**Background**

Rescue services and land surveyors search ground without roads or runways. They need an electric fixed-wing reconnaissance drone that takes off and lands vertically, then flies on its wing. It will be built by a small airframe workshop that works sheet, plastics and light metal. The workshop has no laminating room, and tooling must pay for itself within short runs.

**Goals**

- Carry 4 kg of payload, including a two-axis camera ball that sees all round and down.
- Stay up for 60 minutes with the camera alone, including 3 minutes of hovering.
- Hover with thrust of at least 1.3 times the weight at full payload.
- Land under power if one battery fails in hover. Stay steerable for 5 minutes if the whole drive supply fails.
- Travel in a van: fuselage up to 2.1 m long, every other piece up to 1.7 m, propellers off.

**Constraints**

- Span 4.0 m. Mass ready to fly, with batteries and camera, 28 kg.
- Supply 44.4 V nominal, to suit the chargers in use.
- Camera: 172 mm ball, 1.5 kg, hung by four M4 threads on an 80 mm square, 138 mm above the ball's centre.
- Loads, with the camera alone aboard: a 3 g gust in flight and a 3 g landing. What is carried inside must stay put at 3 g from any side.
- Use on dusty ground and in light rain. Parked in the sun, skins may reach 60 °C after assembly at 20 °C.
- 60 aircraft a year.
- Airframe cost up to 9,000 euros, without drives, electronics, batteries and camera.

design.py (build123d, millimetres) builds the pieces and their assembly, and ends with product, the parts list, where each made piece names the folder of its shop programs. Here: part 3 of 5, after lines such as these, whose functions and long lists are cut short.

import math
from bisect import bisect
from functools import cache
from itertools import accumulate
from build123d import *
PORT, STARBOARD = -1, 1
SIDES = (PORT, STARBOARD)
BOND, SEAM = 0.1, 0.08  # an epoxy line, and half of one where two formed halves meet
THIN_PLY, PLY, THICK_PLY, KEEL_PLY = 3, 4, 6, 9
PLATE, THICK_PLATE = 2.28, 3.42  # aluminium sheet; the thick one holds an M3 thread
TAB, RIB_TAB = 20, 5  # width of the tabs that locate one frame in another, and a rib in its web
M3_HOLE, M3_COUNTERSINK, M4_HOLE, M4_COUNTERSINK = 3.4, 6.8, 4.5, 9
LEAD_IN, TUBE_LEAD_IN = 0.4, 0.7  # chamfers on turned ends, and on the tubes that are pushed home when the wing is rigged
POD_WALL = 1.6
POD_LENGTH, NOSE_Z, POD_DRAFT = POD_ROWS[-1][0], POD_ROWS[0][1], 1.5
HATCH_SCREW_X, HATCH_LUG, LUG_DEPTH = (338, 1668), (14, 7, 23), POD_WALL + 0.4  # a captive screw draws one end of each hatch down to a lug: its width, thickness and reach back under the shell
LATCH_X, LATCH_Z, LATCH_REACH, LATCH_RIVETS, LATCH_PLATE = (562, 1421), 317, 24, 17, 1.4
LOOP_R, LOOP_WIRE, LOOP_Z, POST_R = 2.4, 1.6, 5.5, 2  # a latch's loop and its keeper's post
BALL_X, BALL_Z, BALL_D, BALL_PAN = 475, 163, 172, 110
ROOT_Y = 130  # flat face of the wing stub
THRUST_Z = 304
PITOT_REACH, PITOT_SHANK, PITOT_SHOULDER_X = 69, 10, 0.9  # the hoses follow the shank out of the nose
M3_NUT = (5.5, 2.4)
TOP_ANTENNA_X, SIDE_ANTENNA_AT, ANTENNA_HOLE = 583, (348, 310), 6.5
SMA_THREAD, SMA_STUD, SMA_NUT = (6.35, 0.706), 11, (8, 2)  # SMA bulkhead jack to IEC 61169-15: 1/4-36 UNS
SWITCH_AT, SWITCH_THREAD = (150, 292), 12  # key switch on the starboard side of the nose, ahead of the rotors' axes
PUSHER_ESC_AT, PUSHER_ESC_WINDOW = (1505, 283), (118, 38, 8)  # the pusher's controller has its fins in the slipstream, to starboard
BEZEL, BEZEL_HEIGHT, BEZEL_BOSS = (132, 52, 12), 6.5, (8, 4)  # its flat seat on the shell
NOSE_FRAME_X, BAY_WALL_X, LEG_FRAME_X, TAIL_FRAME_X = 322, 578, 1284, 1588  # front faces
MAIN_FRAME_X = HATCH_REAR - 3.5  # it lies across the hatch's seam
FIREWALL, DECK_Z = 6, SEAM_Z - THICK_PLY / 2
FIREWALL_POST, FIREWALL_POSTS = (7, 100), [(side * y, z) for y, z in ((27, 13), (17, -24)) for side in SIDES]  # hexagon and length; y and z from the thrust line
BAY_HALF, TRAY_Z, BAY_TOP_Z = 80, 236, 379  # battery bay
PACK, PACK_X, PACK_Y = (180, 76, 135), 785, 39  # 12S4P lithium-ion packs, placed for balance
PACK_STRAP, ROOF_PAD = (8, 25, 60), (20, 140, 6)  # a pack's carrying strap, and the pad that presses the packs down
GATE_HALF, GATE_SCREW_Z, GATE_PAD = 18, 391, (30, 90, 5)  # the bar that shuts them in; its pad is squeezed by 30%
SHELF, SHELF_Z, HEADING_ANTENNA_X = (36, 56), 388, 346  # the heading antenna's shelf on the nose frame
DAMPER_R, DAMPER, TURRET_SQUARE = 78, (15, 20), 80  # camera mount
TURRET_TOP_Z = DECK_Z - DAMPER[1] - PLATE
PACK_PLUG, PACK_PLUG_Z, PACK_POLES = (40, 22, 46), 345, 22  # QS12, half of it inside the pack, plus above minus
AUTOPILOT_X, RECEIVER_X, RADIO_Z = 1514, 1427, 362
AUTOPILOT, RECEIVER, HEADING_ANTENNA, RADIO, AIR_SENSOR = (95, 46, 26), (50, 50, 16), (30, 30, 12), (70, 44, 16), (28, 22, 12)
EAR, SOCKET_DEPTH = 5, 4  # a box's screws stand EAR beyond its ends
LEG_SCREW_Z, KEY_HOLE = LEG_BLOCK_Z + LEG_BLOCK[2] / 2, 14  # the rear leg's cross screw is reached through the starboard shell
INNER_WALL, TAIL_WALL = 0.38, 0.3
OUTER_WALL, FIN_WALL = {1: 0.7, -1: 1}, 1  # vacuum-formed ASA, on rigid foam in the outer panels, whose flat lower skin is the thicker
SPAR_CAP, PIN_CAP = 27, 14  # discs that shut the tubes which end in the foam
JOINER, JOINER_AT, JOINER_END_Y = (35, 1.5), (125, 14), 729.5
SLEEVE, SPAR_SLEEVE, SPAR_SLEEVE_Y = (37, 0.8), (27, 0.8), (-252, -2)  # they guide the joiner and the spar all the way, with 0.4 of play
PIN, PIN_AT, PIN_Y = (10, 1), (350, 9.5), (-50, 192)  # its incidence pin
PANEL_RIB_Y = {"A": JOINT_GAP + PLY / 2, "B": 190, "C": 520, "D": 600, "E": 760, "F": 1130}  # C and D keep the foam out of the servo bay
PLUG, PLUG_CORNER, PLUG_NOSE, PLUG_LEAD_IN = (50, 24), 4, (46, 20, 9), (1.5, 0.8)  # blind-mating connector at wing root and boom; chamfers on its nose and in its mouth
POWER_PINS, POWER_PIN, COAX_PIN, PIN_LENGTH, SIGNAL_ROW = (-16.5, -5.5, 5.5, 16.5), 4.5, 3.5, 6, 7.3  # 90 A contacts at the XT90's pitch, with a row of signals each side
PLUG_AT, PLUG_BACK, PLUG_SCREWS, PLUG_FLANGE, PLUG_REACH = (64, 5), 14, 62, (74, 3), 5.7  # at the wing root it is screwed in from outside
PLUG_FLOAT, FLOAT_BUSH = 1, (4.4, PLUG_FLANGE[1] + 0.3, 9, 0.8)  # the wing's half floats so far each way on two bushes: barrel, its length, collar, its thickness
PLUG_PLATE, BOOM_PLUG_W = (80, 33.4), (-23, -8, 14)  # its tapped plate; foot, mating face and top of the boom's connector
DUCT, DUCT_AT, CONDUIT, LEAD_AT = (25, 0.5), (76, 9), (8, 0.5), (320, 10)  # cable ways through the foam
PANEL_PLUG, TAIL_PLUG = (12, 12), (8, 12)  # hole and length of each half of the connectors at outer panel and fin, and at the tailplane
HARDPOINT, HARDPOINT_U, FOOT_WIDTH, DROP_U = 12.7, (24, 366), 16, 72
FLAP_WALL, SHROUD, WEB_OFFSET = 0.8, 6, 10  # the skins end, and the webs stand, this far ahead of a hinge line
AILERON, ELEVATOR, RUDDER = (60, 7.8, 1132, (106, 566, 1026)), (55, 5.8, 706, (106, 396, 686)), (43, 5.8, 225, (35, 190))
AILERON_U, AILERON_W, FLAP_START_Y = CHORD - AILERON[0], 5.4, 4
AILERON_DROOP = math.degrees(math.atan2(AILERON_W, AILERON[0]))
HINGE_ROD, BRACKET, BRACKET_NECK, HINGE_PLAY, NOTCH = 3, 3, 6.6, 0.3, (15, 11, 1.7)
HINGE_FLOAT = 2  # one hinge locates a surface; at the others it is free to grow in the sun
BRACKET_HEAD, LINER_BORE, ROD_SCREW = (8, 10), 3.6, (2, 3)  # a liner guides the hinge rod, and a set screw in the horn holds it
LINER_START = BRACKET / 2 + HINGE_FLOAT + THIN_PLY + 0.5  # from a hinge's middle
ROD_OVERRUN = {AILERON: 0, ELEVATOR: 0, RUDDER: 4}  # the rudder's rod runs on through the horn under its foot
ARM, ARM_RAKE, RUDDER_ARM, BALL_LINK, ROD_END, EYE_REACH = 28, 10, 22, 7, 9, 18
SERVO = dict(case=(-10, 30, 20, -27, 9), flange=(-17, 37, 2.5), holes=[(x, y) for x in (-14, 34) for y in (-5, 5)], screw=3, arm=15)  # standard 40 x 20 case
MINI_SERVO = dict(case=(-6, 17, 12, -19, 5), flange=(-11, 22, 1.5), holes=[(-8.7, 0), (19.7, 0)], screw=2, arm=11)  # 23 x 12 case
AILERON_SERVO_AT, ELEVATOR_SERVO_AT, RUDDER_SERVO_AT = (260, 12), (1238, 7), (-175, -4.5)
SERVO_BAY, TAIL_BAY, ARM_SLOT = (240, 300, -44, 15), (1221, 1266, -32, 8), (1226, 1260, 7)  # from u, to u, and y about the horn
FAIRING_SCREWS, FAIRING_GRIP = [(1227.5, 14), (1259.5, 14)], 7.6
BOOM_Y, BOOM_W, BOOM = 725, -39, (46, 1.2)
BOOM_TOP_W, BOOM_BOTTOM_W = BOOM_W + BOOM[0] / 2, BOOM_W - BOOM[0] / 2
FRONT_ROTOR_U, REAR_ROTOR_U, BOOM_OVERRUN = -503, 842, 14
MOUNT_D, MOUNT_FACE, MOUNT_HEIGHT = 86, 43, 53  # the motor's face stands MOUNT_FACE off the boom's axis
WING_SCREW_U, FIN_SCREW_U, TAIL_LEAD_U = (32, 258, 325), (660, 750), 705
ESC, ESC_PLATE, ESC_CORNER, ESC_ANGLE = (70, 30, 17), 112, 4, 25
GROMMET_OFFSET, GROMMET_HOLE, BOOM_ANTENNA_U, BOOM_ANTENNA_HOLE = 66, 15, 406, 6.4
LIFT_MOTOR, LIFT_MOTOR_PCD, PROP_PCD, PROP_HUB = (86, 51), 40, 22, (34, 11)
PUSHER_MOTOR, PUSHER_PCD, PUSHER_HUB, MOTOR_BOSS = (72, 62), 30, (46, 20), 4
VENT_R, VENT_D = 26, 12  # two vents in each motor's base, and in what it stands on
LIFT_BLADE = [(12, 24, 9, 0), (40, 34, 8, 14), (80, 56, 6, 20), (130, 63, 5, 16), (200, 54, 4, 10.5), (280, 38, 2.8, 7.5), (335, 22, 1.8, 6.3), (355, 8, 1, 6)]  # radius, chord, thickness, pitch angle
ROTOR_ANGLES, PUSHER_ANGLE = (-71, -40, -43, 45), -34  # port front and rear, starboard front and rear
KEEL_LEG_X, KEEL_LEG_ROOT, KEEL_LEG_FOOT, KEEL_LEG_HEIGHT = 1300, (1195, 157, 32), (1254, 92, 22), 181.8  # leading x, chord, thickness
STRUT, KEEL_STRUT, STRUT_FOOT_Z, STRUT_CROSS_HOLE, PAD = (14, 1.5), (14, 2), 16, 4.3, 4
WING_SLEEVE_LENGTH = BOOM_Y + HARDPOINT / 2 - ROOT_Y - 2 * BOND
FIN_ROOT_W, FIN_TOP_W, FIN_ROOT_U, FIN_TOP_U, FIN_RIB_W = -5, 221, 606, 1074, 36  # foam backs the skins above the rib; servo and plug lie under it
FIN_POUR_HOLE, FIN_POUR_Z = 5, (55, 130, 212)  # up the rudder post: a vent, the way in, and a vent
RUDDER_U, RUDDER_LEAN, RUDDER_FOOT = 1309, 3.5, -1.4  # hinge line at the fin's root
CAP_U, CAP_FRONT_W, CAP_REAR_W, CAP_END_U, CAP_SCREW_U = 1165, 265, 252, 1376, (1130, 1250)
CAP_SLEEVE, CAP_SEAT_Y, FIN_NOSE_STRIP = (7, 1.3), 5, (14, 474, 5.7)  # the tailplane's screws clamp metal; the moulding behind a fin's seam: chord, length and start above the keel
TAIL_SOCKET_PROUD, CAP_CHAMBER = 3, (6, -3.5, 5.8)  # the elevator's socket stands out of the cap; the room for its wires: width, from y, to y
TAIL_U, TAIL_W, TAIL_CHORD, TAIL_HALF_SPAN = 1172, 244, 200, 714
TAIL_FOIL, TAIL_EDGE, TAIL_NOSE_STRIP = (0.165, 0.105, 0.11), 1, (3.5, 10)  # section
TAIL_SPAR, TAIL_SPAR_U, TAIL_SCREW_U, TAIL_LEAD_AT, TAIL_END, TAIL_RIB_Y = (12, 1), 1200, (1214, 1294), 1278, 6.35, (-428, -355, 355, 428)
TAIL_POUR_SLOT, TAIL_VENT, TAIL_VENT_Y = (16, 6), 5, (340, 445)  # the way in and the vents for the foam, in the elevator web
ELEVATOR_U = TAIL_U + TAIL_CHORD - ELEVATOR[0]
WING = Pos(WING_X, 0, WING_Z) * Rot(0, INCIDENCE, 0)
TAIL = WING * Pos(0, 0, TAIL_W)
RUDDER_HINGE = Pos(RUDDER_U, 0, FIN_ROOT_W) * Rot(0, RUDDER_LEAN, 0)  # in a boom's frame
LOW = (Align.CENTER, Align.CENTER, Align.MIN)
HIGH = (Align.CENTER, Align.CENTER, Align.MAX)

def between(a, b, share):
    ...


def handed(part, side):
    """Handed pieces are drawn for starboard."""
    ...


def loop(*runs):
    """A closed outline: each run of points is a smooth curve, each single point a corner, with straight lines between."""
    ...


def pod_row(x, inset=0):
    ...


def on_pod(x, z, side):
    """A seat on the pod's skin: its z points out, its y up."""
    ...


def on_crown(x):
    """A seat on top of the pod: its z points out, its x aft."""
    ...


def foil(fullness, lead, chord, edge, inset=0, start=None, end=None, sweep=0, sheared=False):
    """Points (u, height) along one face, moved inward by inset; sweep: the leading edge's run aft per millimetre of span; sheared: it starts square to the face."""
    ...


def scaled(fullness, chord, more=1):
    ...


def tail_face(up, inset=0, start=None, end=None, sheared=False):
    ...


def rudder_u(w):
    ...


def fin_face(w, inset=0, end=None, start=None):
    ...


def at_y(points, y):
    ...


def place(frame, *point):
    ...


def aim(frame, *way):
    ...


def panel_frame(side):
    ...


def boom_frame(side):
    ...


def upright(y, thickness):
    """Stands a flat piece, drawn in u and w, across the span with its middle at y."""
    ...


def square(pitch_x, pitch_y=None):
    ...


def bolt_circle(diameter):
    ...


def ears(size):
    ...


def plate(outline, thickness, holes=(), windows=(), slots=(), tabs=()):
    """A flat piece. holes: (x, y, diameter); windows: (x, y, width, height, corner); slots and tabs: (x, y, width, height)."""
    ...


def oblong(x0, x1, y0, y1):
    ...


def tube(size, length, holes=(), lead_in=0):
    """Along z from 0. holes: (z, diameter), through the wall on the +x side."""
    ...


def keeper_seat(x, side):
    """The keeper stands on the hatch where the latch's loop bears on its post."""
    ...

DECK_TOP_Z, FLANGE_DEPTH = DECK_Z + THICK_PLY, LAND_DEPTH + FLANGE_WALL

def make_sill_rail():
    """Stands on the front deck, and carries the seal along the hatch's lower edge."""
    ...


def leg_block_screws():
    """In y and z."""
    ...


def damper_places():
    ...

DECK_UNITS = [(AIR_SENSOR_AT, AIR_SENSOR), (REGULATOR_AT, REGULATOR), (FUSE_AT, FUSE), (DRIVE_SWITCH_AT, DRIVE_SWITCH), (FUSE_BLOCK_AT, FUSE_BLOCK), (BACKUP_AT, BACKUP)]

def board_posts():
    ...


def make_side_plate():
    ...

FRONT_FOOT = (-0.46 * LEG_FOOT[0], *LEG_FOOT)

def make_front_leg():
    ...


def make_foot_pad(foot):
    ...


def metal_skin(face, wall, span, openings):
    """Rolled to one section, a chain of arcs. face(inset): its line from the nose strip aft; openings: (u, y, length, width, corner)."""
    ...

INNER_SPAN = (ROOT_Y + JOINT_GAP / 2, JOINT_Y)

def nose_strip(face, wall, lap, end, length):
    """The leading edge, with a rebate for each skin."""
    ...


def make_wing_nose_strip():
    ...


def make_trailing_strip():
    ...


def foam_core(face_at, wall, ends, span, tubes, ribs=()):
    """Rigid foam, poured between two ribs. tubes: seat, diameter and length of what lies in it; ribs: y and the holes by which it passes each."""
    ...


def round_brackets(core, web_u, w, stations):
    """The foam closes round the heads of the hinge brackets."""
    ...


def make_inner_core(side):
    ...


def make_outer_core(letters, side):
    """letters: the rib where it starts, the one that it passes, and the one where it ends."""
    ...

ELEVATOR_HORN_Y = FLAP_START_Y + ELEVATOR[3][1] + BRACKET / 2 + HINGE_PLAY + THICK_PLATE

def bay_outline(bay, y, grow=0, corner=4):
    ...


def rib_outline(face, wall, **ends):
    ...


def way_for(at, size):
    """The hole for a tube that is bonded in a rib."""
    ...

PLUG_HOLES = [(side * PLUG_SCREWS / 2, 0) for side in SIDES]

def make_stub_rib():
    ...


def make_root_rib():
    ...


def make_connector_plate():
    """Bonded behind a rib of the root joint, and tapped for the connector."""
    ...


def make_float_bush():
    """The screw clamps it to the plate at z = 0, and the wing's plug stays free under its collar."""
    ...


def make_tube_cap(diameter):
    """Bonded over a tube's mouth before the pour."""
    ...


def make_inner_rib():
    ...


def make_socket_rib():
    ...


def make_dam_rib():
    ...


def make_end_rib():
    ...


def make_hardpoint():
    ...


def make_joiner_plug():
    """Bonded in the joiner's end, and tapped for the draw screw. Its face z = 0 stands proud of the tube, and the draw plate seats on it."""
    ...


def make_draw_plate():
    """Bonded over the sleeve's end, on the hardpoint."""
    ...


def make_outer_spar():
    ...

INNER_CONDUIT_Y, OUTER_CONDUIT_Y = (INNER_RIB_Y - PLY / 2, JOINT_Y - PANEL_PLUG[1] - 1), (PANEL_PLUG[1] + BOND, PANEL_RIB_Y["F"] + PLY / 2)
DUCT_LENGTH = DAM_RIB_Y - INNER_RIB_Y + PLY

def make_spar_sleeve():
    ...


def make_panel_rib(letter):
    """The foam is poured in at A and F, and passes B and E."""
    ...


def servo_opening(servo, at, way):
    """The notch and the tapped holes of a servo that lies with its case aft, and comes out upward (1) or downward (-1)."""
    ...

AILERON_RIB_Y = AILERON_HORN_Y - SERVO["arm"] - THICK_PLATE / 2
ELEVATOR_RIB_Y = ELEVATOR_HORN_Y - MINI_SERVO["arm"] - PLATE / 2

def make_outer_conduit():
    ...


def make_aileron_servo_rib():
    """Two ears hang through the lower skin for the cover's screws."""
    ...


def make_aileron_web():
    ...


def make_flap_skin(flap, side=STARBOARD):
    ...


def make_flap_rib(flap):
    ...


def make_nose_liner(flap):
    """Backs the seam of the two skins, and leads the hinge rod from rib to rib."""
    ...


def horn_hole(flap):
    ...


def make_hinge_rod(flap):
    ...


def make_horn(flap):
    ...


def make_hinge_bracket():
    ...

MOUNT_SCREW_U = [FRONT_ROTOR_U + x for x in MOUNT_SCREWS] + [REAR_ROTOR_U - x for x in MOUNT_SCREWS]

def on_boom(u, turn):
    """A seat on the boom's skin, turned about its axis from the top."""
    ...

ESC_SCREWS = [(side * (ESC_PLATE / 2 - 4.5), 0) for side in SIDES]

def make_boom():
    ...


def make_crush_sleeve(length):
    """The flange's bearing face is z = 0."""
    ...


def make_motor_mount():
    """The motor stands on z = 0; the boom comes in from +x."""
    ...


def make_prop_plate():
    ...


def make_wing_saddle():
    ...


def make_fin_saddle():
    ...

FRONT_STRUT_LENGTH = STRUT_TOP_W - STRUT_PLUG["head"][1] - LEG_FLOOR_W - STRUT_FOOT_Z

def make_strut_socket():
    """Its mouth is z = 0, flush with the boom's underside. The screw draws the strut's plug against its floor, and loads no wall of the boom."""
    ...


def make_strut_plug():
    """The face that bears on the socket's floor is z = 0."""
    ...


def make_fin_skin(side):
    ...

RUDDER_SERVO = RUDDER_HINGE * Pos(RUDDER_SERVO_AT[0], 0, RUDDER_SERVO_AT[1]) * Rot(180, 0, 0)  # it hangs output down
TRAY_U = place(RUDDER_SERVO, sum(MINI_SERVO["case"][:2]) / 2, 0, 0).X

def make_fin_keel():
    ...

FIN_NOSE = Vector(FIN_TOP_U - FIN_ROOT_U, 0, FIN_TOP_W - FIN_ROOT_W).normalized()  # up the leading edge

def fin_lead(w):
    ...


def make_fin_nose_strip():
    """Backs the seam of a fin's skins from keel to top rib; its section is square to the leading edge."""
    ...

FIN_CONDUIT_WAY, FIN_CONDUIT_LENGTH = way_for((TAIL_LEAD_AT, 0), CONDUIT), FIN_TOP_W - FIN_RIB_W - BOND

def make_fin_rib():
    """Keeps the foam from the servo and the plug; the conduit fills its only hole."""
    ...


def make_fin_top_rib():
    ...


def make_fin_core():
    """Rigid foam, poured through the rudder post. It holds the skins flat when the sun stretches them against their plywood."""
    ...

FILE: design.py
def make_rudder_post():
    """Drawn across the fin and up the hinge line."""
    half = lambda w: fin_face(w, FIN_WALL, rudder_u(w) - WEB_OFFSET - 0.5)[-1][1]
    foot, top = half(FIN_ROOT_W), half(FIN_TOP_W)
    height = FIN_TOP_W - FIN_ROOT_W - 1
    return plate(loop((-foot, 0), (foot, 0), (top, height), (-top, height)), PLY, [(0, z, FIN_POUR_HOLE) for z in FIN_POUR_Z],
                 slots=[(0, RUDDER_FOOT + z, BRACKET_NECK, BRACKET) for z in RUDDER[3]])


def make_servo_tray():
    """Lies on the keel and holds the rudder servo square to the leaning hinge."""
    floor = FIN_ROOT_W + KEEL_PLY + BOND
    x0, x1, width = MINI_SERVO["case"][:3]
    with BuildPart() as tray:
        with Locations((TRAY_U, 0, floor)):
            Box(48, 19, 4, align=LOW)
            Box(35.6, 12.6, 6, align=HIGH)
        with Locations(RUDDER_SERVO):
            Box(80, 30, 10, align=LOW, mode=Mode.SUBTRACT)
            with Locations(((x0 + x1) / 2, 0)):
                Box(x1 - x0 + 0.6, width + 1, 40, mode=Mode.SUBTRACT)
            with Locations(MINI_SERVO["holes"]):
                Cylinder(1.9 / 2, 40, mode=Mode.SUBTRACT)
    return tray.part


def make_fin_cap(side):
    """Closes the fin, and has a flat pad for the tailplane on its inboard side."""
    pad = BOOM_Y - TAIL_HALF_SPAN - BOND
    def section(lead, fullness, front_w, rear_w):
        face = foil(fullness, lead, CAP_END_U - lead, 1)
        upper = [(u, y, between(front_w, rear_w, (u - lead) / (CAP_END_U - lead))) for u, y in face]
        return loop(upper, [(u, -y, w) for u, y, w in upper[::-1]])
    with BuildPart() as cap:
        add(Solid.make_loft([section(FIN_TOP_U, (39, 14, 32), FIN_TOP_W, FIN_TOP_W), section(CAP_U, (29, 20, 24), CAP_FRONT_W, CAP_REAR_W)], ruled=True))
        fillet(cap.edges().sort_by(Axis.Z)[-2:], 0.8)
        outline = [at_y([(u, TAIL_W + w) for u, w in tail_face(up, end=ELEVATOR_U - SHROUD)], 0) for up in (1, -1)]
        extrude(Face(loop(outline[0], outline[1][::-1])), amount=pad, dir=(0, -1, 0))
        with Locations([Pos(u, 0, TAIL_W) * Rot(-90, 0, 0) for u in TAIL_SCREW_U]):
            Cylinder(CAP_SLEEVE[0] / 2 + 1.5 * BOND, 40, mode=Mode.SUBTRACT)
            with Locations((0, 0, CAP_SEAT_Y - BOND)):
                Cylinder(9.6 / 2, 20, align=LOW, mode=Mode.SUBTRACT)
        with Locations([(u, 0, FIN_TOP_W) for u in CAP_SCREW_U]):
            Cylinder(2.3 / 2, 11, align=LOW, mode=Mode.SUBTRACT)
        with Locations(spanwise(TAIL_LEAD_AT, TAIL_SOCKET_BACK_Y + BOND, TAIL_W)):  # the elevator's socket, and the room behind it, open to the conduit
            Cylinder(TAIL_PLUG[0] / 2, 2 * pad, align=HIGH, mode=Mode.SUBTRACT)
        width, inboard, outboard = CAP_CHAMBER
        with Locations((TAIL_LEAD_AT, inboard, FIN_TOP_W)):
            Box(width, outboard - inboard, TAIL_W + width / 2 - FIN_TOP_W, align=(Align.CENTER, Align.MIN, Align.MIN), mode=Mode.SUBTRACT)
    return handed(cap.part, side)


TAIL_JOINT_Y, CAP_SLEEVE_LENGTH = TAIL_HALF_SPAN - TAIL_SOCKET_PROUD, BOOM_Y + CAP_SEAT_Y - TAIL_HALF_SPAN
TAIL_SOCKET_BACK_Y = TAIL_JOINT_Y + TAIL_PLUG[1] - BOOM_Y
TAIL_BAY_Y = ELEVATOR_HORN_Y + sum(TAIL_BAY[2:]) / 2


def tail_skin_openings(up):
    (u0, u1), y, width, corner = (TAIL_BAY[:2], TAIL_BAY_Y, TAIL_BAY[3] - TAIL_BAY[2], 4) if up > 0 else (ARM_SLOT[:2], ELEVATOR_HORN_Y - 1.5, ARM_SLOT[2], ARM_SLOT[2] / 2)
    return [((u0 + u1) / 2, side * y, u1 - u0, width, corner) for side in SIDES]


def tail_skin_line(up):
    return lambda inset: tail_face(up, inset, TAIL_U + TAIL_NOSE_STRIP[0], ELEVATOR_U - SHROUD, sheared=True)


def make_tail_skin(up):
    return metal_skin(tail_skin_line(up), TAIL_WALL, (-TAIL_HALF_SPAN, TAIL_HALF_SPAN), tail_skin_openings(up))


def make_tail_nose_strip():
    return nose_strip(tail_face, TAIL_WALL, *(TAIL_U + u for u in TAIL_NOSE_STRIP), 2 * TAIL_HALF_SPAN)


TAIL_WEB_U = ELEVATOR_U - WEB_OFFSET
TAIL_ENDS, TAIL_WEB_TAB = dict(start=TAIL_U + TAIL_NOSE_STRIP[1] + BOND, end=TAIL_WEB_U - PLY - BOND), (TAIL_WEB_U - PLY, 0, 2 * PLY, RIB_TAB)
TAIL_WAYS, TAIL_POUR_HOLE = [way_for((TAIL_SPAR_U, 0), TAIL_SPAR), way_for((TAIL_LEAD_AT, 0), CONDUIT)], (1245, 0, 8)
TAIL_CONDUIT_Y = (ELEVATOR_RIB_Y - 5, TAIL_JOINT_Y - TAIL_PLUG[1] - BOND)


def make_tail_rib(outboard):
    """One each side of a servo bay. Spar and conduit fill their holes, so no foam reaches the servo."""
    return plate(rib_outline(tail_face, TAIL_WALL, **TAIL_ENDS), PLY, TAIL_WAYS if outboard else TAIL_WAYS[:1], tabs=[TAIL_WEB_TAB])


def make_tail_end_rib():
    """An outer core is poured through it, while waxed screws stand in its threads."""
    holes = [TAIL_WAYS[0], (TAIL_LEAD_AT, 0, TAIL_PLUG[0]), TAIL_POUR_HOLE, *((u, 0, 4) for u in TAIL_SCREW_U)]
    return plate(rib_outline(tail_face, TAIL_WALL, **TAIL_ENDS), TAIL_END, holes)


def make_tail_core(middle):
    """The middle one, or the starboard one, which is the port one turned over."""
    span = (TAIL_RIB_Y[1] + PLY / 2, TAIL_RIB_Y[2] - PLY / 2) if middle else (TAIL_RIB_Y[3] + PLY / 2, TAIL_HALF_SPAN - TAIL_END)
    tubes = [(spanwise(TAIL_SPAR_U, -TAIL_HALF_SPAN, 0), TAIL_SPAR[0], 2 * TAIL_HALF_SPAN)]
    if not middle:
        tubes += [(spanwise(TAIL_LEAD_AT, 0, 0), CONDUIT[0], TAIL_HALF_SPAN), *((spanwise(u, span[1] - 3, 0), 4, 3) for u in TAIL_SCREW_U)]
    stations = [y for side in SIDES for hinge in ELEVATOR[3] if span[0] < (y := side * (FLAP_START_Y + hinge)) < span[1]]
    return round_brackets(foam_core(lambda y: tail_face, TAIL_WALL, TAIL_ENDS, span, tubes), TAIL_WEB_U, 0, stations)


def make_elevator_servo_rib():
    """Two ears stand through the upper skin for the fairing's screws."""
    notch, screws = servo_opening(MINI_SERVO, ELEVATOR_SERVO_AT, 1)
    holes = [*TAIL_WAYS, *screws, *((*at, 2) for at in FAIRING_SCREWS)]
    return plate(rib_outline(tail_face, TAIL_WALL, **TAIL_ENDS), PLATE, holes, slots=[notch], tabs=[(notch[0], ELEVATOR_SERVO_AT[1], 40, 21), TAIL_WEB_TAB])


def make_elevator_web():
    """The middle core is poured through it, and all three breathe through it."""
    half = tail_face(1, TAIL_WALL + BOND, end=TAIL_WEB_U)[-1][1]
    ribs = [(y, 0, PLY, RIB_TAB) for y in TAIL_RIB_Y] + [(side * ELEVATOR_RIB_Y, 0, PLATE + 0.4, RIB_TAB) for side in SIDES]  # the beam cuts no narrower slot
    return plate(oblong(-TAIL_HALF_SPAN, TAIL_HALF_SPAN, -half, half), PLY, [(side * y, 0, TAIL_VENT) for y in TAIL_VENT_Y for side in SIDES], [(0, 0, *TAIL_POUR_SLOT, 2.5)],
                 ribs + [(side * (FLAP_START_Y + y), 0, BRACKET, BRACKET_NECK) for y in ELEVATOR[3] for side in SIDES])


FAIRING_SEAT_Y = ELEVATOR_RIB_Y - PLATE / 2 - FAIRING_GRIP


def make_servo_fairing(side):
    """The bump over an elevator servo, screwed to the servo's rib; y = 0 is the middle of its bay."""
    u0, u1, half = TAIL_BAY[0], TAIL_BAY[1], (TAIL_BAY[3] - TAIL_BAY[2]) / 2
    with BuildPart() as fairing:
        with BuildSketch(Plane.XZ):
            Polygon((u0 - 24, 4), (u1 + 12, 4), (u1 + 4, 20), (u0 - 1, 21), align=None)
        extrude(amount=half + 4, both=True)
        fillet([e for e in fairing.edges() if e.center().Z > 5], 2.5)
        extrude(bay_outline((u0, u1, -half, half), 0), amount=18.5, dir=(0, 0, 1), mode=Mode.SUBTRACT)
        with Locations([Plane.ZX.offset(FAIRING_SEAT_Y - TAIL_BAY_Y) * Pos(w, u) for u, w in FAIRING_SCREWS]):
            boss = FAIRING_SEAT_Y - TAIL_BAY_Y + half + 1
            with Locations((1, 0, -boss)):
                Box(9, 7.2, boss + FAIRING_GRIP, align=LOW)
            Cylinder(2.4 / 2, FAIRING_GRIP, align=LOW, mode=Mode.SUBTRACT)
            Cylinder(4.4 / 2, half, align=HIGH, mode=Mode.SUBTRACT)
        under = at_y(tail_face(1, -BOND, u0 - 30, u1 + 20), 0)
        extrude(Face(loop(under, (u1 + 20, 0, 0), (u0 - 30, 0, 0))), amount=2 * half, both=True, mode=Mode.SUBTRACT)
    return handed(fairing.part, side)


# ================================================================ Bought parts, to their catalogue sizes
def make_stator(size, pitch_circle, side_outlet=True):
    """Base, bearing tube and wound teeth of an outrunner; it stands on z = 0."""
    diameter, height = size
    with BuildPart() as stator:
        Cylinder(diameter / 2, 7, align=LOW)
        Cylinder(12, height - 6, align=LOW)
        with BuildSketch(Plane.XY.offset(11)):
            Circle(diameter / 2 - 6.5)
            with PolarLocations(diameter / 2 - 10, 12):
                Rectangle(14, 3, mode=Mode.SUBTRACT)
        extrude(amount=height - 19)
        if side_outlet:
            with Locations((diameter / 2, 0, 0)):
                Box(8, 14, 7, align=LOW)
        with PolarLocations(VENT_R, 2, 90):
            Cylinder(VENT_D / 2, 7, align=LOW, mode=Mode.SUBTRACT)
        Hole(6.05)
        with Locations(bolt_circle(pitch_circle)):
            Cylinder(4 / 2, 7, align=LOW, mode=Mode.SUBTRACT)
    return stator.part


def make_bell(size, shaft=None):
    """Magnet bell and shaft, with a propeller face of four M3 and a pilot, or with a threaded shaft."""
    diameter, height = size
    with BuildPart() as bell:
        with Locations((0, 0, 8)):
            Cylinder(diameter / 2, height - 8, align=LOW)
            chamfer(bell.edges().sort_by(Axis.Z)[-1], 2)
            Cylinder(diameter / 2 - 6, height - 12, align=LOW, mode=Mode.SUBTRACT)
        with Locations((0, 0, height)), PolarLocations(0.32 * diameter, 6):
            Cylinder(0.09 * diameter, 10, mode=Mode.SUBTRACT)
        with Locations((0, 0, 1)):
            Cylinder(6, height - 2, align=LOW)
        with Locations((0, 0, height)):
            Cylinder(15, MOTOR_BOSS, align=LOW)
            Cylinder(5, MOTOR_BOSS + (shaft or 6), align=LOW)
        if not shaft:
            with Locations([(x, y, height + MOTOR_BOSS) for x, y in bolt_circle(PROP_PCD)]):
                Cylinder(3 / 2, 8, align=HIGH, mode=Mode.SUBTRACT)
    return bell.part


def make_propeller(rows, hub, hand=1, screws=()):
    """Two blades along x, about the hub's middle; it thrusts toward +z, turning anticlockwise (1) or clockwise (-1)."""
    sections = []
    for radius, chord, thickness, pitch in rows:
        face = foil(scaled((1.35, 1.25, 1.1), thickness), -0.42 * chord, chord, 0.2)[::2]
        outline = loop([(0, -hand * u, w) for u, w in face], [(0, -hand * u, -w) for u, w in face[::-1]])
        sections.append(outline.moved(Pos(radius, 0, 0) * Rot(hand * pitch, 0, 0)))
    with BuildPart() as propeller:
        Cylinder(hub[0] / 2, hub[1])
        with PolarLocations(0, 2):
            add(Solid.make_loft(sections))
        Hole(10.1 / 2)
        if screws:
            with Locations(screws):
                Hole(3.2 / 2)
    return propeller.part


def make_servo_case(servo):
    """The flange bears on z = 0, and the output turns about z."""
    x0, x1, width, bottom, top = servo["case"]
    with BuildPart() as case:
        with Locations(((x0 + x1) / 2, 0, bottom)):
            Box(x1 - x0, width, top - bottom, align=LOW)
        with Locations((sum(servo["flange"][:2]) / 2, 0, 0)):
            Box(servo["flange"][1] - servo["flange"][0], width - 2, servo["flange"][2], align=LOW)
        with Locations(servo["holes"]):
            Hole(servo["screw"] / 2 + 0.2)
        Cylinder(3.05, top, align=LOW, mode=Mode.SUBTRACT)
    return case.part


def make_servo_arm(servo, length, post=0):
    """Output shaft with its splined arm along x; post: a pillar that brings the ball back beside the case."""
    with BuildPart() as arm:
        with Locations((0, 0, 0.1)):
            Cylinder(3, servo["arm"] - 0.1, align=LOW)
        with BuildSketch(Plane.XY.offset(servo["arm"])):
            Circle(5)
            with Locations((length / 2, 0)):
                SlotCenterToCenter(length, 7)
        extrude(amount=-3)
        with Locations((length, 0, servo["arm"])):
            if post:
                Cylinder(3.2, post, align=HIGH)
            Hole(3 / 2)
    return arm.part


def make_link_ball():
    with BuildPart() as ball:
        Cylinder(2.4, BALL_LINK, align=LOW)
        with Locations((0, 0, BALL_LINK / 2)):
            Sphere(3.3)
        Hole(3.1 / 2)
    return ball.part

def make_link_eye():
    """About the ball's centre, with its M3 socket toward +x."""
    with BuildPart() as eye:
        Cylinder(4.5, 3.6)
        with Locations(Plane.YZ.offset(4)):
            Cylinder(2.6, EYE_REACH - 4, align=LOW)
        Sphere(3.35, mode=Mode.SUBTRACT)
        with Locations(Plane.YZ.offset(ROD_END - 2)):
            Cylinder(3 / 2, 14, align=LOW, mode=Mode.SUBTRACT)
    return eye.part


def make_turret_base():
    with BuildPart() as base:
        with Locations((0, 0, TURRET_TOP_Z - BALL_Z)):
            Cylinder(62, TURRET_TOP_Z - BALL_Z - 96, align=HIGH)
            with Locations(square(TURRET_SQUARE)):
                Cylinder(4 / 2, 10, align=HIGH, mode=Mode.SUBTRACT)
        Cylinder(25.05, 120.1, align=LOW, mode=Mode.SUBTRACT)
    return base.part


CHEEK_Y = 72


def make_turret_yoke():
    radius = BALL_D / 2
    with BuildPart() as yoke:
        Sphere(radius)
        with Locations((0, 0, 18)):
            Cylinder(radius, 77, align=LOW)
        with BuildPart(mode=Mode.SUBTRACT):
            Sphere(radius + 1.5)
            Box(2 * BALL_D, 2 * CHEEK_Y, 2 * BALL_D, mode=Mode.INTERSECT)
        with Locations((0, 0, 50)):
            Box(2 * BALL_D, 2 * CHEEK_Y, BALL_D, align=HIGH, mode=Mode.SUBTRACT)
        with Locations((0, 0, 95)):
            Cylinder(25, 25, align=LOW)
        for side in SIDES:
            with Locations(Rot(-90 * side, 0, 0) * Pos(0, 0, CHEEK_Y)):
                Cylinder(15, 12, align=HIGH)
                with Locations((0, 0, 8)), PolarLocations(26, 4, 45):
                    Cylinder(2, 10, align=LOW, mode=Mode.SUBTRACT)
    return yoke.part


LENS_X, LENS_Z, LENSES = 75, -8, [(-16, 36), (19, 26)]  # daylight and thermal, under the collar's rim: y and diameter


def make_turret_ball():
    with BuildPart() as ball:
        Sphere(BALL_D / 2)
        with Locations((LENS_X, 0, 0)):
            Box(2 * BALL_D, 2 * CHEEK_Y - 3, 2 * BALL_D, align=(Align.MAX, Align.CENTER, Align.CENTER), mode=Mode.INTERSECT)
        for side in SIDES:
            with Locations(Rot(-90 * side, 0, 0) * Pos(0, 0, CHEEK_Y)):
                Cylinder(15.05, 12.1, align=HIGH, mode=Mode.SUBTRACT)
        for y, diameter in LENSES:
            with Locations(Plane.YZ.offset(LENS_X) * Pos(y, LENS_Z)):
                Cylinder(diameter / 2, 5, align=HIGH, mode=Mode.SUBTRACT)
    return ball.part


def make_box(size, sockets=0):
    """A cased unit with a screw ear at each end, and two rows of sockets on top."""
    with BuildPart() as unit:
        Box(*size, align=LOW)
        fillet(unit.edges().filter_by(Axis.Z), 3)
        with BuildSketch():
            SlotCenterToCenter(size[0] + 2 * EAR, 10)
            with Locations(ears(size)):
                Circle(3.2 / 2, mode=Mode.SUBTRACT)
        extrude(amount=3)
        if sockets:
            with Locations((0, 0, size[2])), GridLocations(size[0] / sockets, size[1] - 14, sockets, 2):
                Box(size[0] / sockets - 6, 5, SOCKET_DEPTH, align=HIGH, mode=Mode.SUBTRACT)
    return unit.part


def make_controller():
    """Its finned lid lies on z = 0, outside the boom or the pod."""
    with BuildPart() as unit:
        with BuildSketch():
            RectangleRounded(*ESC[:2], ESC_CORNER)
        extrude(amount=-ESC[2])
        with BuildSketch():
            RectangleRounded(ESC_PLATE, ESC[1], 8)
            with Locations(ESC_SCREWS):
                Circle(3.2 / 2, mode=Mode.SUBTRACT)
        extrude(amount=1.5)
        with GridLocations(0, 4.4, 1, 7):
            Box(ESC_PLATE - 20, 1.2, 6, align=LOW)
    return unit.part


def contacts():
    """Place and diameter: four for power, the coaxial one, and fifteen for signals."""
    signals = [(4 * k, -SIGNAL_ROW) for k in range(-4, 5)] + [(side * 4 * k, SIGNAL_ROW) for side in SIDES for k in (2, 3, 4)]
    return [((x, 0), POWER_PIN) for x in POWER_PINS] + [((0, SIGNAL_ROW), COAX_PIN)] + [(at, 1) for at in signals]


def make_connector(back, reach, male, flanged=False, play=0.4):
    """Power and signal contacts in one keyed shell, from z = -back. The halves meet at z = reach, and a flange bears on z = 0. The nose is centred in the mouth before a pin enters."""
    (length, width, depth), way, mode = PLUG_NOSE, *((1, Mode.ADD) if male else (-1, Mode.SUBTRACT))
    room, deeper = (0, 0) if male else (play, 0.5)
    with BuildPart() as shell:
        with BuildSketch(Plane.XY.offset(-back)):
            RectangleRounded(*PLUG, PLUG_CORNER)
        extrude(amount=back + reach)
        if flanged:
            with BuildSketch():
                SlotOverall(PLUG_FLANGE[0], PLUG[1])
            extrude(amount=PLUG_FLANGE[1])
            with Locations([(*at, PLUG_FLANGE[1]) for at in PLUG_HOLES]):
                if male:
                    Hole(FLOAT_BUSH[0] / 2 + PLUG_FLOAT)
                else:
                    CounterSinkHole(M3_HOLE / 2, M3_COUNTERSINK / 2, counter_sink_angle=90)
        with BuildSketch(Plane.XY.offset(reach)) as nose:
            Rectangle(length + room, width + room)
            fillet(nose.vertices().group_by(Axis.Y)[0], 2)
            fillet(nose.vertices().group_by(Axis.Y)[-1], 6)  # keyed
        extrude(amount=way * (depth + deeper), mode=mode)
        end = shell.faces().sort_by(Axis.Z)[-1]
        chamfer((end.outer_wire() if male else end.inner_wires()[0]).edges(), PLUG_LEAD_IN[0 if male else 1])
        with BuildSketch(Plane.XY.offset(reach + way * depth)):
            for at, diameter in contacts():
                with Locations(at):
                    Circle((diameter + deeper) / 2)
        extrude(amount=way * (PIN_LENGTH + deeper), mode=mode)
    return shell.part


def make_pack():
    with BuildPart() as pack:
        Box(*PACK, align=LOW)
        fillet(pack.edges().filter_by(Axis.X), 3)
        add(make_pack_plug(0).moved(Pos(-PACK[0] / 2, 0, PACK_PLUG_Z - TRAY_Z - PLY)), mode=Mode.SUBTRACT)
        with BuildSketch(Plane.XZ * Pos(-PACK[0] / 2, 12 + PACK_STRAP[2] / 2)):  # the strap
            RectangleRounded(2 * PACK_STRAP[0], PACK_STRAP[2], 6)
            RectangleRounded(2 * PACK_STRAP[0] - 3, PACK_STRAP[2] - 3, 4.5, mode=Mode.SUBTRACT)
        extrude(amount=PACK_STRAP[1] / 2, both=True)
    return pack.part


def make_pack_plug(grip=0.04):
    with BuildPart() as plug:
        Box(PACK_PLUG[0], PACK_PLUG[1] + grip, PACK_PLUG[2] + grip)
        chamfer(plug.edges().filter_by(Axis.X).group_by(Axis.Y)[0], 3)  # keyed
    return plug.part


def make_latch():
    """Toggle latch, shut: plate, lever and wire loop."""
    with BuildPart() as latch:
        with BuildSketch():
            RectangleRounded(LATCH_RIVETS + 8, 11, 3)
            with GridLocations(LATCH_RIVETS, 0, 2, 1):
                Circle(3.1 / 2, mode=Mode.SUBTRACT)
        extrude(amount=LATCH_PLATE)
        with BuildSketch(Plane.YZ):
            Polygon((-26, 1), (-5, 1), (5, 1), (5, 8), (-8, 8), (-26, 3), align=None)
        extrude(amount=4, both=True)
        with BuildSketch(Plane.XY.offset(LOOP_Z - LOOP_WIRE / 2)):
            with Locations((0, LATCH_REACH / 2)):
                SlotCenterToCenter(LATCH_REACH, 2 * (LOOP_R + LOOP_WIRE), rotation=90)
                SlotCenterToCenter(LATCH_REACH, 2 * LOOP_R, rotation=90, mode=Mode.SUBTRACT)
        extrude(amount=LOOP_WIRE)
    return latch.part


def make_keeper():
    with BuildPart() as keeper:
        with BuildSketch():
            RectangleRounded(LATCH_RIVETS + 8, 10, 3)
            with GridLocations(LATCH_RIVETS, 0, 2, 1):
                Circle(3.1 / 2, mode=Mode.SUBTRACT)
        extrude(amount=LATCH_PLATE)
        Cylinder(POST_R, 10, align=LOW)
    return keeper.part


def turned(*profile):
    """A round part from its half section, (radius, z)."""
    with BuildPart() as part:
        with BuildSketch(Plane.XZ):
            Polygon(*profile, align=None)
        revolve(axis=Axis.Z)
    return part.part


def make_whip(length, diameter, stud):
    return turned((0, -stud), (SMA_THREAD[0] / 2, -stud), (SMA_THREAD[0] / 2, 0), (diameter / 2, 0), (diameter / 2, 0.3 * length), (0.42 * diameter, length - 2), (0.2 * diameter, length), (0, length))


def make_thumb_antenna():
    """Right-angle stub antenna on an SMA bulkhead stud."""
    with BuildPart() as antenna:
        Cylinder(SMA_THREAD[0] / 2, SMA_STUD, align=HIGH)
        Cylinder(5, 11, align=LOW)
        with Locations(Pos(-3, 0, 11) * Rot(0, 90, 0)):
            Cylinder(7.5, 54, align=LOW)
        fillet([e for e in antenna.edges().filter_by(GeomType.CIRCLE) if abs(e.radius - 7.5) < 0.01 and e.center().X > 40], 6)
    return antenna.part


def make_pitot():
    """Points along z; a set screw holds its shank in the nose."""
    return turned((0.8, -30), (PITOT_SHANK / 2, -30), (PITOT_SHANK / 2, 0), (PITOT_SHANK / 2 + 1, 0), (2, 6), (2, PITOT_REACH - 3), (0.8, PITOT_REACH))


def make_tip_light():
    with BuildPart() as light:
        with Locations(Rot(0, 90, 0)):
            Cylinder(3.5, 46)
        fillet(light.edges().filter_by(GeomType.CIRCLE), 3)
        Cylinder(3, 11, align=LOW)
    return light.part


def make_screw(kind, diameter, length):
    """The head bears on z = 0."""
    r = diameter / 2
    head = {"cap": {2: (1.9, 2), 3: (2.75, 3), 4: (3.5, 4), 5: (4.25, 5)}, "button": {3: (2.85, 1.65), 4: (3.8, 2.2), 5: (4.75, 2.75)}, "tapping": {2.2: (2.1, 1.83), 2.9: (2.75, 2.41)}}[kind][diameter]
    crown = {"cap": [(head[0], 0.9 * head[1]), (0.9 * head[0], head[1])], "button": [(head[0], 0.15 * head[1]), (0.9 * head[0], 0.4 * head[1]), (0.4 * head[0], head[1])],
             "tapping": [(head[0], 0.58 * head[1]), (0.65 * head[0], head[1])]}[kind]
    tip = [(0.2 * r, -length), (r, 0.8 * diameter - length)] if kind == "tapping" else [(0.76 * r, -length), (r, 0.12 * diameter - length)]
    with BuildPart() as screw:
        add(turned((0, -length), *tip, (r, 0), (head[0], 0), *crown, (0, head[1])))
        with BuildSketch(Plane.XY.offset(head[1])):
            RegularPolygon((0.45 if kind == "cap" else 0.33) * diameter, 6)
        extrude(amount=-0.55 * head[1], mode=Mode.SUBTRACT)
    return screw.part


def make_countersunk_screw(diameter, length):
    """The top of its head is z = 0."""
    r = diameter / 2
    with BuildPart() as screw:
        add(turned((0, -length), (0.78 * r, -length), (r, 0.11 * diameter - length), (r, -1.24 * r), (2.24 * r, 0), (0, 0)))
        with BuildSketch():
            RegularPolygon(0.37 * diameter, 6)
        extrude(amount=-0.37 * diameter, mode=Mode.SUBTRACT)
    return screw.part


def make_set_screw(diameter, length):
    """Its top is z = 0."""
    with BuildPart() as screw:
        add(turned((0, -length), (0.38 * diameter, -length), (diameter / 2, 0.12 * diameter - length), (diameter / 2, 0), (0, 0)))
        with BuildSketch():
            RegularPolygon(0.27 * diameter, 6)
        extrude(amount=-0.39 * length, mode=Mode.SUBTRACT)
    return screw.part


def make_hexagon_screw(diameter, length):
    with BuildPart() as screw:
        add(turned((0, -length), (0.38 * diameter, -length), (diameter / 2, 0.12 * diameter - length), (diameter / 2, 0), (0, 0)))
        with BuildSketch():
            RegularPolygon(0.8 * diameter, 6, major_radius=False)
        extrude(amount=0.7 * diameter)
    return screw.part


def make_captive_screw():
    return turned((0, -10), (1.15, -10), (1.5, -9.6), (1.5, 0), (5, 0), (5, 7), (4.4, 7.6), (0, 7.6))


def make_nut(thread, flats, height, collar=0):
    with BuildPart() as nut:
        with BuildSketch():
            RegularPolygon(flats / 2, 6, major_radius=False)
        extrude(amount=height)
        if collar:
            Cylinder(flats / 2 - 0.7, height + collar, align=LOW)
        Hole(thread / 2)
    return nut.part


def make_ring(bore, outside, height):
    return tube((outside, (outside - bore) / 2), height)


def make_rivet(grip):
    return turned((0, -grip - 1.8), (1.8, -grip - 1.2), (2.6, -grip), (1.5, -grip), (1.5, 0), (2.6, 0), (1.8, 1.2), (0, 1.8))


def make_arming_switch():
    """Key switch with a ring lamp; the key is out."""
    with BuildPart() as switch:
        add(turned((0, -26), (5, -26), (5, -12), (SWITCH_THREAD / 2, -12), (SWITCH_THREAD / 2, 0), (8, 0), (7.2, 2), (0, 2)))
        with Locations((0, 0, 2)):
            Box(1.6, 6, 8, align=HIGH, mode=Mode.SUBTRACT)
    return switch.part


def make_grommet():
    hole = GROMMET_HOLE / 2
    return turned((hole - 2, -4.3), (hole + 1.2, -4.3), (hole + 1.2, -3), (hole, -3), (hole, 0), (hole + 1.5, 0), (hole + 1, 1.6), (hole - 2, 1.6))


def make_boom_plug():
    bore, outside = BOOM[0] / 2 - BOOM[1], BOOM[0] / 2
    return turned((0, 0), (bore - 1.5, 0), (bore - 1.5, -7), (bore - 0.5, -7), (bore + 0.15, -6), (bore + 0.15, 0), (outside - 0.2, 0), (outside - 1, 1.5), (0, 1.5))


def make_blanking_plug():
    hole = KEY_HOLE / 2
    return turned((0, -3.5), (hole + 0.8, -3.5), (hole + 0.8, -2.3), (hole, -2.3), (hole, 0), (hole + 1.5, 0), (hole + 1, 1.2), (0, 1.2))


def make_round_connector(size, male):
    """Keyed by a flat; the halves meet at z = 0, with the plug toward +z."""
    nose = size[0] / 3 + (0 if male else 0.2)
    with BuildPart() as shell:
        Cylinder(size[0] / 2 - (BOND if male else 2 * BOND), size[1], align=LOW if male else HIGH)
        with BuildSketch():
            Circle(nose)
            with Locations((nose - 1, 0)):
                Rectangle(4, 8, align=(Align.MIN, Align.CENTER), mode=Mode.SUBTRACT)
        extrude(amount=-6 if male else -6.5, mode=Mode.ADD if male else Mode.SUBTRACT)
    return shell.part


def make_tee_nut(thread, barrel, length, flange, thick):
    return turned((thread / 2, -length), (barrel / 2, -length), (barrel / 2, 0), (flange / 2, 0), (flange / 2, thick), (thread / 2, thick))


# ================================================================ Where everything sits. Port comes before starboard, front before rear.
FLIP = Rot(180, 0, 0)


def seat(origin, x_dir, z_dir):
    return Location(Plane(origin, x_dir=x_dir, z_dir=z_dir))


def across(x):
    """Stands a frame, drawn in y and z, with its front face at x."""
    return Location(Plane.YZ.offset(x))


def spanwise(u, y, w, side=STARBOARD):
    """Lays a tube from y outboard, with its cross holes up."""
    return seat((u, side * y, w), (0, 0, 1), (0, side, 0))


class Surface:
    """A control surface with its hinges, and the parallelogram of servo arm, rod and horn that moves it."""

    def __init__(self, name, flap, fixed, droop, way, servo, servo_seat):
        self.name, self.flap, self.servo, self.servo_seat = name, flap, servo, servo_seat
        self.frame = frame = fixed * Rot(0, droop, 0)
        length, hinges, beside = flap[2], flap[3], BRACKET / 2 + HINGE_PLAY
        self.axis = aim(frame, 0, way, 0)
        held = hinges[0] if flap == RUDDER else hinges[1]  # between two ribs, or between a rib and the horn
        stations = [THIN_PLY / 2, length - THIN_PLY / 2, *(held + side * (beside + THIN_PLY / 2) for side in (SIDES if flap == RUDDER else (-1,)))]
        stations += [y + math.copysign(BRACKET / 2 + HINGE_FLOAT + THIN_PLY / 2, held - y) for y in hinges if y != held]
        self.ribs = [frame * upright(way * y, THIN_PLY) for y in stations]
        self.brackets = [fixed * upright(way * y, BRACKET) for y in hinges]
        self.hinge_rod = frame * spanwise(0, -ROD_OVERRUN[flap], 0, way)
        self.skins = [frame * Pos(0, min(way, 0) * length, 0), frame * Pos(0, max(way, 0) * length, 0) * FLIP]
        face = -BOND if flap == RUDDER else held + beside + THICK_PLATE
        self.horn = frame * upright(way * (face - THICK_PLATE / 2), THICK_PLATE)
        self.rod_screw = self.horn * Pos(0, HINGE_ROD / 2 + ROD_SCREW[1], THICK_PLATE / 2) * Rot(-90, 0, 0)
        self.liners = [frame * spanwise(0, y + LINER_START, 0, way) for y in hinges[:-1]]
        x, z = horn_hole(flap)
        lever, hole = aim(frame, x, 0, z), place(frame, x, way * face, z)
        self.arm = seat(servo_seat.position, lever, aim(servo_seat, 0, 0, 1))
        tip = servo_seat.position + lever
        tip += self.axis * (hole - tip).dot(self.axis)
        self.balls = [seat(at, lever, self.axis) for at in (tip, hole)]
        self.eyes = [seat(a + self.axis * BALL_LINK / 2, b - a, self.axis) for a, b in ((tip, hole), (hole, tip))]
        self.rod_length = round((hole - tip).length - 2 * ROD_END)
        self.rod = self.eyes[0] * Pos(((hole - tip).length - self.rod_length) / 2, 0, 0) * Rot(0, -90, 0)
        self.servo_screws = [servo_seat * Pos(x, y, servo["flange"][2]) for x, y in servo["holes"]]


NAMED = {PORT: "port", STARBOARD: "starboard"}


def surfaces():
    lying = lambda at, y, side: seat((at[0], side * y, at[1]), (1, 0, 0), (0, side, 0))
    return [*(Surface(f"{NAMED[s]} aileron", AILERON, panel_frame(s) * Pos(AILERON_U, s * FLAP_START_Y, AILERON_W), AILERON_DROOP, s, SERVO,
                      panel_frame(s) * lying(AILERON_SERVO_AT, AILERON_RIB_Y + THICK_PLATE / 2, s)) for s in SIDES),
            *(Surface(f"{NAMED[s]} elevator", ELEVATOR, TAIL * Pos(ELEVATOR_U, s * FLAP_START_Y, 0), 0, s, MINI_SERVO,
                      TAIL * lying(ELEVATOR_SERVO_AT, ELEVATOR_RIB_Y + PLATE / 2, s)) for s in SIDES),
            *(Surface(f"{NAMED[s]} rudder", RUDDER, boom_frame(s) * RUDDER_HINGE * Pos(0, 0, RUDDER_FOOT) * Rot(-90 * s, 0, 0), 0, -s, MINI_SERVO,
                      boom_frame(s) * RUDDER_SERVO) for s in SIDES)]


if __name__ == "__main__":
    SURFACES = surfaces()
    ailerons, elevators, rudders = SURFACES[:2], SURFACES[2:4], SURFACES[4:]
    booms, panels = [boom_frame(s) for s in SIDES], [panel_frame(s) for s in SIDES]
    motors = [boom * at for boom in booms for at in (Pos(FRONT_ROTOR_U, 0, BOOM_W + MOUNT_FACE), Pos(REAR_ROTOR_U, 0, BOOM_W - MOUNT_FACE) * Rot(0, 180, 0))]
    bells = [motor * Rot(0, 0, angle * (-1 if k % 2 else 1)) for k, (motor, angle) in enumerate(zip(motors, ROTOR_ANGLES))]
    hubs = [bell * Pos(0, 0, LIFT_MOTOR[1] + MOTOR_BOSS + PROP_HUB[1] / 2) for bell in bells]
    pusher = seat((POD_LENGTH, 0, THRUST_Z), (0, 0, -1), (1, 0, 0))
    pusher_hub = pusher * Rot(0, 0, 90 + PUSHER_ANGLE) * Pos(0, 0, PUSHER_MOTOR[1] + MOTOR_BOSS + PUSHER_HUB[1] / 2)
    turret = Pos(BALL_X, 0, BALL_Z) * Rot(0, 0, BALL_PAN)
    latches = [on_pod(x, LATCH_Z, s) for x in LATCH_X for s in SIDES]
    keepers = [keeper_seat(x, s) for x in LATCH_X for s in SIDES]
    top_antenna = Pos(TOP_ANTENNA_X, 0, pod_row(TOP_ANTENNA_X + 4.5)[1])
    side_antenna = on_pod(*SIDE_ANTENNA_AT, PORT) * Rot(0, 0, -14)
    switch, bezel, deck_top = on_pod(*SWITCH_AT, STARBOARD), on_pod(*PUSHER_ESC_AT, STARBOARD) * Pos(0, 0, BOND), DECK_TOP_Z
    pusher_controller = bezel * Pos(0, 0, BEZEL_HEIGHT) * Rot(0, 0, 180)
    boxes = [(Pos(AUTOPILOT_X, 0, deck_top), AUTOPILOT), (Pos(RECEIVER_X, 0, deck_top) * Rot(0, 0, 90), RECEIVER), (across(NOSE_FRAME_X + THICK_PLY) * Pos(0, RADIO_Z), RADIO),
             (Pos(HEADING_ANTENNA_X, 0, SHELF_Z + THICK_PLY) * Rot(0, 0, 90), HEADING_ANTENNA), *((Pos(*at, deck_top), size) for at, size in DECK_UNITS)]
    gate, key_hole, hatch_screws = across(MAIN_FRAME_X - THICK_PLATE), on_pod(KEEL_LEG_X, LEG_SCREW_Z, STARBOARD), [on_crown(x) for x in HATCH_SCREW_X]
    nut_seats = [at * Pos(x, y, -THICK_PLY) * FLIP for at, size in boxes for x, y in ears(size)] + [gate * Pos(0, GATE_SCREW_Z, THICK_PLATE + THICK_PLY)]
    stub_rib_y, root_rib_y = ROOT_Y - POD_WALL - BOND - PLY / 2, ROOT_Y + BOND + THICK_PLY / 2
    sockets = [WING * seat((PLUG_AT[0], s * (stub_rib_y - PLY / 2 - BOND), PLUG_AT[1]), (1, 0, 0), (0, s, 0)) for s in SIDES]
    plugs = [WING * seat((PLUG_AT[0], s * (root_rib_y + THICK_PLY / 2 + BOND), PLUG_AT[1]), (-1, 0, 0), (0, -s, 0)) for s in SIDES]
    below_boom = lambda u: on_boom(u, 180)
    clamped = [(u, 180 * (u > REAR_ROTOR_U / 2)) for u in (*MOUNT_SCREW_U, *WING_SCREW_U)]  # each flange faces what its screw clamps
    sleeve_seats, head_seats = ([boom * on_boom(u, turn + more) for boom in booms for u, turn in clamped] for more in (0, 180))
    long_sleeve_seats = [boom * below_boom(u) for boom in booms for u in FIN_SCREW_U]
    boom_joints, fin_joints = ([boom * Pos(u, 0, w) for boom in booms] for u, w in ((DROP_U, BOOM_PLUG_W[1]), (TAIL_LEAD_U, FIN_ROOT_W)))
    tail_joints = [TAIL * spanwise(TAIL_LEAD_AT, TAIL_JOINT_Y, 0, s) * FLIP for s in SIDES]
    cap_sleeves = [TAIL * spanwise(u, TAIL_HALF_SPAN, 0, s) for s in SIDES for u in TAIL_SCREW_U]
    draw_plates = [WING * spanwise(JOINER_AT[0], BOOM_Y + HARDPOINT / 2 + BOND, JOINER_AT[1], s) for s in SIDES]
    posts = [Pos(*at, 0) for at in board_posts()]
    dampers = [Pos(BALL_X + x, y, DECK_Z - DAMPER[1]) for x, y in damper_places()]
    block_screws = [seat((LEG_FRAME_X, y, z), (0, 1, 0), (-1, 0, 0)) for y, z in leg_block_screws()]
    firewall_posts = [across(TAIL_FRAME_X + THICK_PLY) * Pos(y, THRUST_Z + z) for y, z in FIREWALL_POSTS]
    post_screws, pusher_screws = [at * Pos(0, 0, -THICK_PLY) * FLIP for at in firewall_posts], [pusher * Pos(x, y, -FIREWALL) * FLIP for x, y in bolt_circle(PUSHER_PCD)]
    strips = [WING * upright(s * sum(INNER_SPAN) / 2, INNER_SPAN[1] - INNER_SPAN[0]) for s in SIDES]
    fin_nose_w = FIN_ROOT_W + KEEL_PLY + FIN_NOSE_STRIP[2]
    fin_nose_seat = seat((fin_lead(fin_nose_w), 0, fin_nose_w), (FIN_NOSE.Z, 0, -FIN_NOSE.X), FIN_NOSE)
    float_bushes = [at * Pos(*hole) for at in plugs for hole in PLUG_HOLES]

    side_plate, sill_rail, connector_plate, float_bush = make_side_plate(), make_sill_rail(), make_connector_plate(), make_float_bush()
    spar_cap, pin_cap, fin_conduit, strut_socket = make_tube_cap(SPAR_CAP), make_tube_cap(PIN_CAP), tube(CONDUIT, FIN_CONDUIT_LENGTH), make_strut_socket()
    stub_rib, root_rib, inner_rib, socket_rib, dam_rib, end_rib = make_stub_rib(), make_root_rib(), make_inner_rib(), make_socket_rib(), make_dam_rib(), make_end_rib()
    wing_nose, trailing_strip, fin_nose, joiner_plug, draw_plate, spar_sleeve = make_wing_nose_strip(), make_trailing_strip(), make_fin_nose_strip(), make_joiner_plug(), make_draw_plate(), make_spar_sleeve()
    duct, inner_conduit, outer_conduit, tail_conduit = tube(DUCT, DUCT_LENGTH), tube(CONDUIT, INNER_CONDUIT_Y[1] - INNER_CONDUIT_Y[0]), make_outer_conduit(), tube(CONDUIT, TAIL_CONDUIT_Y[1] - TAIL_CONDUIT_Y[0])
    cores = {f"{NAMED[s].capitalize()} {name} core": core for s in SIDES for name, core in (("inner", make_inner_core(s)), ("middle", make_outer_core("ABC", s)), ("outer", make_outer_core("DEF", s)))}
    cores |= {"Middle tailplane core": make_tail_core(True), "Outer tailplane core": make_tail_core(False), "Fin core": make_fin_core()}
    hardpoint, wing_saddle, wing_sleeve, outer_spar, pin = make_hardpoint(), make_wing_saddle(), tube(SLEEVE, WING_SLEEVE_LENGTH), make_outer_spar(), tube(PIN, PIN_Y[1] - PIN_Y[0], lead_in=LEAD_IN)
    panel_ribs = {letter: make_panel_rib(letter) for letter in PANEL_RIB_Y}
    aileron_servo_rib, aileron_web, bracket = make_aileron_servo_rib(), make_aileron_web(), make_hinge_bracket()
    aileron_skin, rudder_skin, elevator_skin = make_flap_skin(AILERON), make_flap_skin(RUDDER), {s: make_flap_skin(ELEVATOR, s) for s in SIDES}
    flap_rib, horn, liner, hinge_rod = ({flap: make(flap) for flap in (AILERON, ELEVATOR, RUDDER)} for make in (make_flap_rib, make_horn, make_nose_liner, make_hinge_rod))
    boom_tube, sleeve, long_sleeve, mount, prop_plate = make_boom(), make_crush_sleeve(BOOM[0]), make_crush_sleeve(FIN_ROOT_W - BOOM_BOTTOM_W), make_motor_mount(), make_prop_plate()
    front_leg, front_strut, strut_plug, front_pad = make_front_leg(), tube(STRUT, FRONT_STRUT_LENGTH), make_strut_plug(), make_foot_pad(FRONT_FOOT)
    fin_skin, fin_saddle, keel, fin_rib, fin_top_rib = {s: make_fin_skin(s) for s in SIDES}, make_fin_saddle(), make_fin_keel(), make_fin_rib(), make_fin_top_rib()
    rudder_post, servo_tray, tail_end_rib, elevator_servo_rib = make_rudder_post(), make_servo_tray(), make_tail_end_rib(), make_elevator_servo_rib()
    tail_rib, tail_dam_rib = make_tail_rib(outboard=True), make_tail_rib(outboard=False)
    stator, bell, controller = make_stator(LIFT_MOTOR, LIFT_MOTOR_PCD), make_bell(LIFT_MOTOR), make_controller()
    propeller = {hand: make_propeller(LIFT_BLADE, PROP_HUB, hand, bolt_circle(PROP_PCD)) for hand in (1, -1)}
    servo, mini_servo, link_ball, link_eye, lock_nut = make_servo_case(SERVO), make_servo_case(MINI_SERVO), make_link_ball(), make_link_eye(), make_nut(3, *M3_NUT)
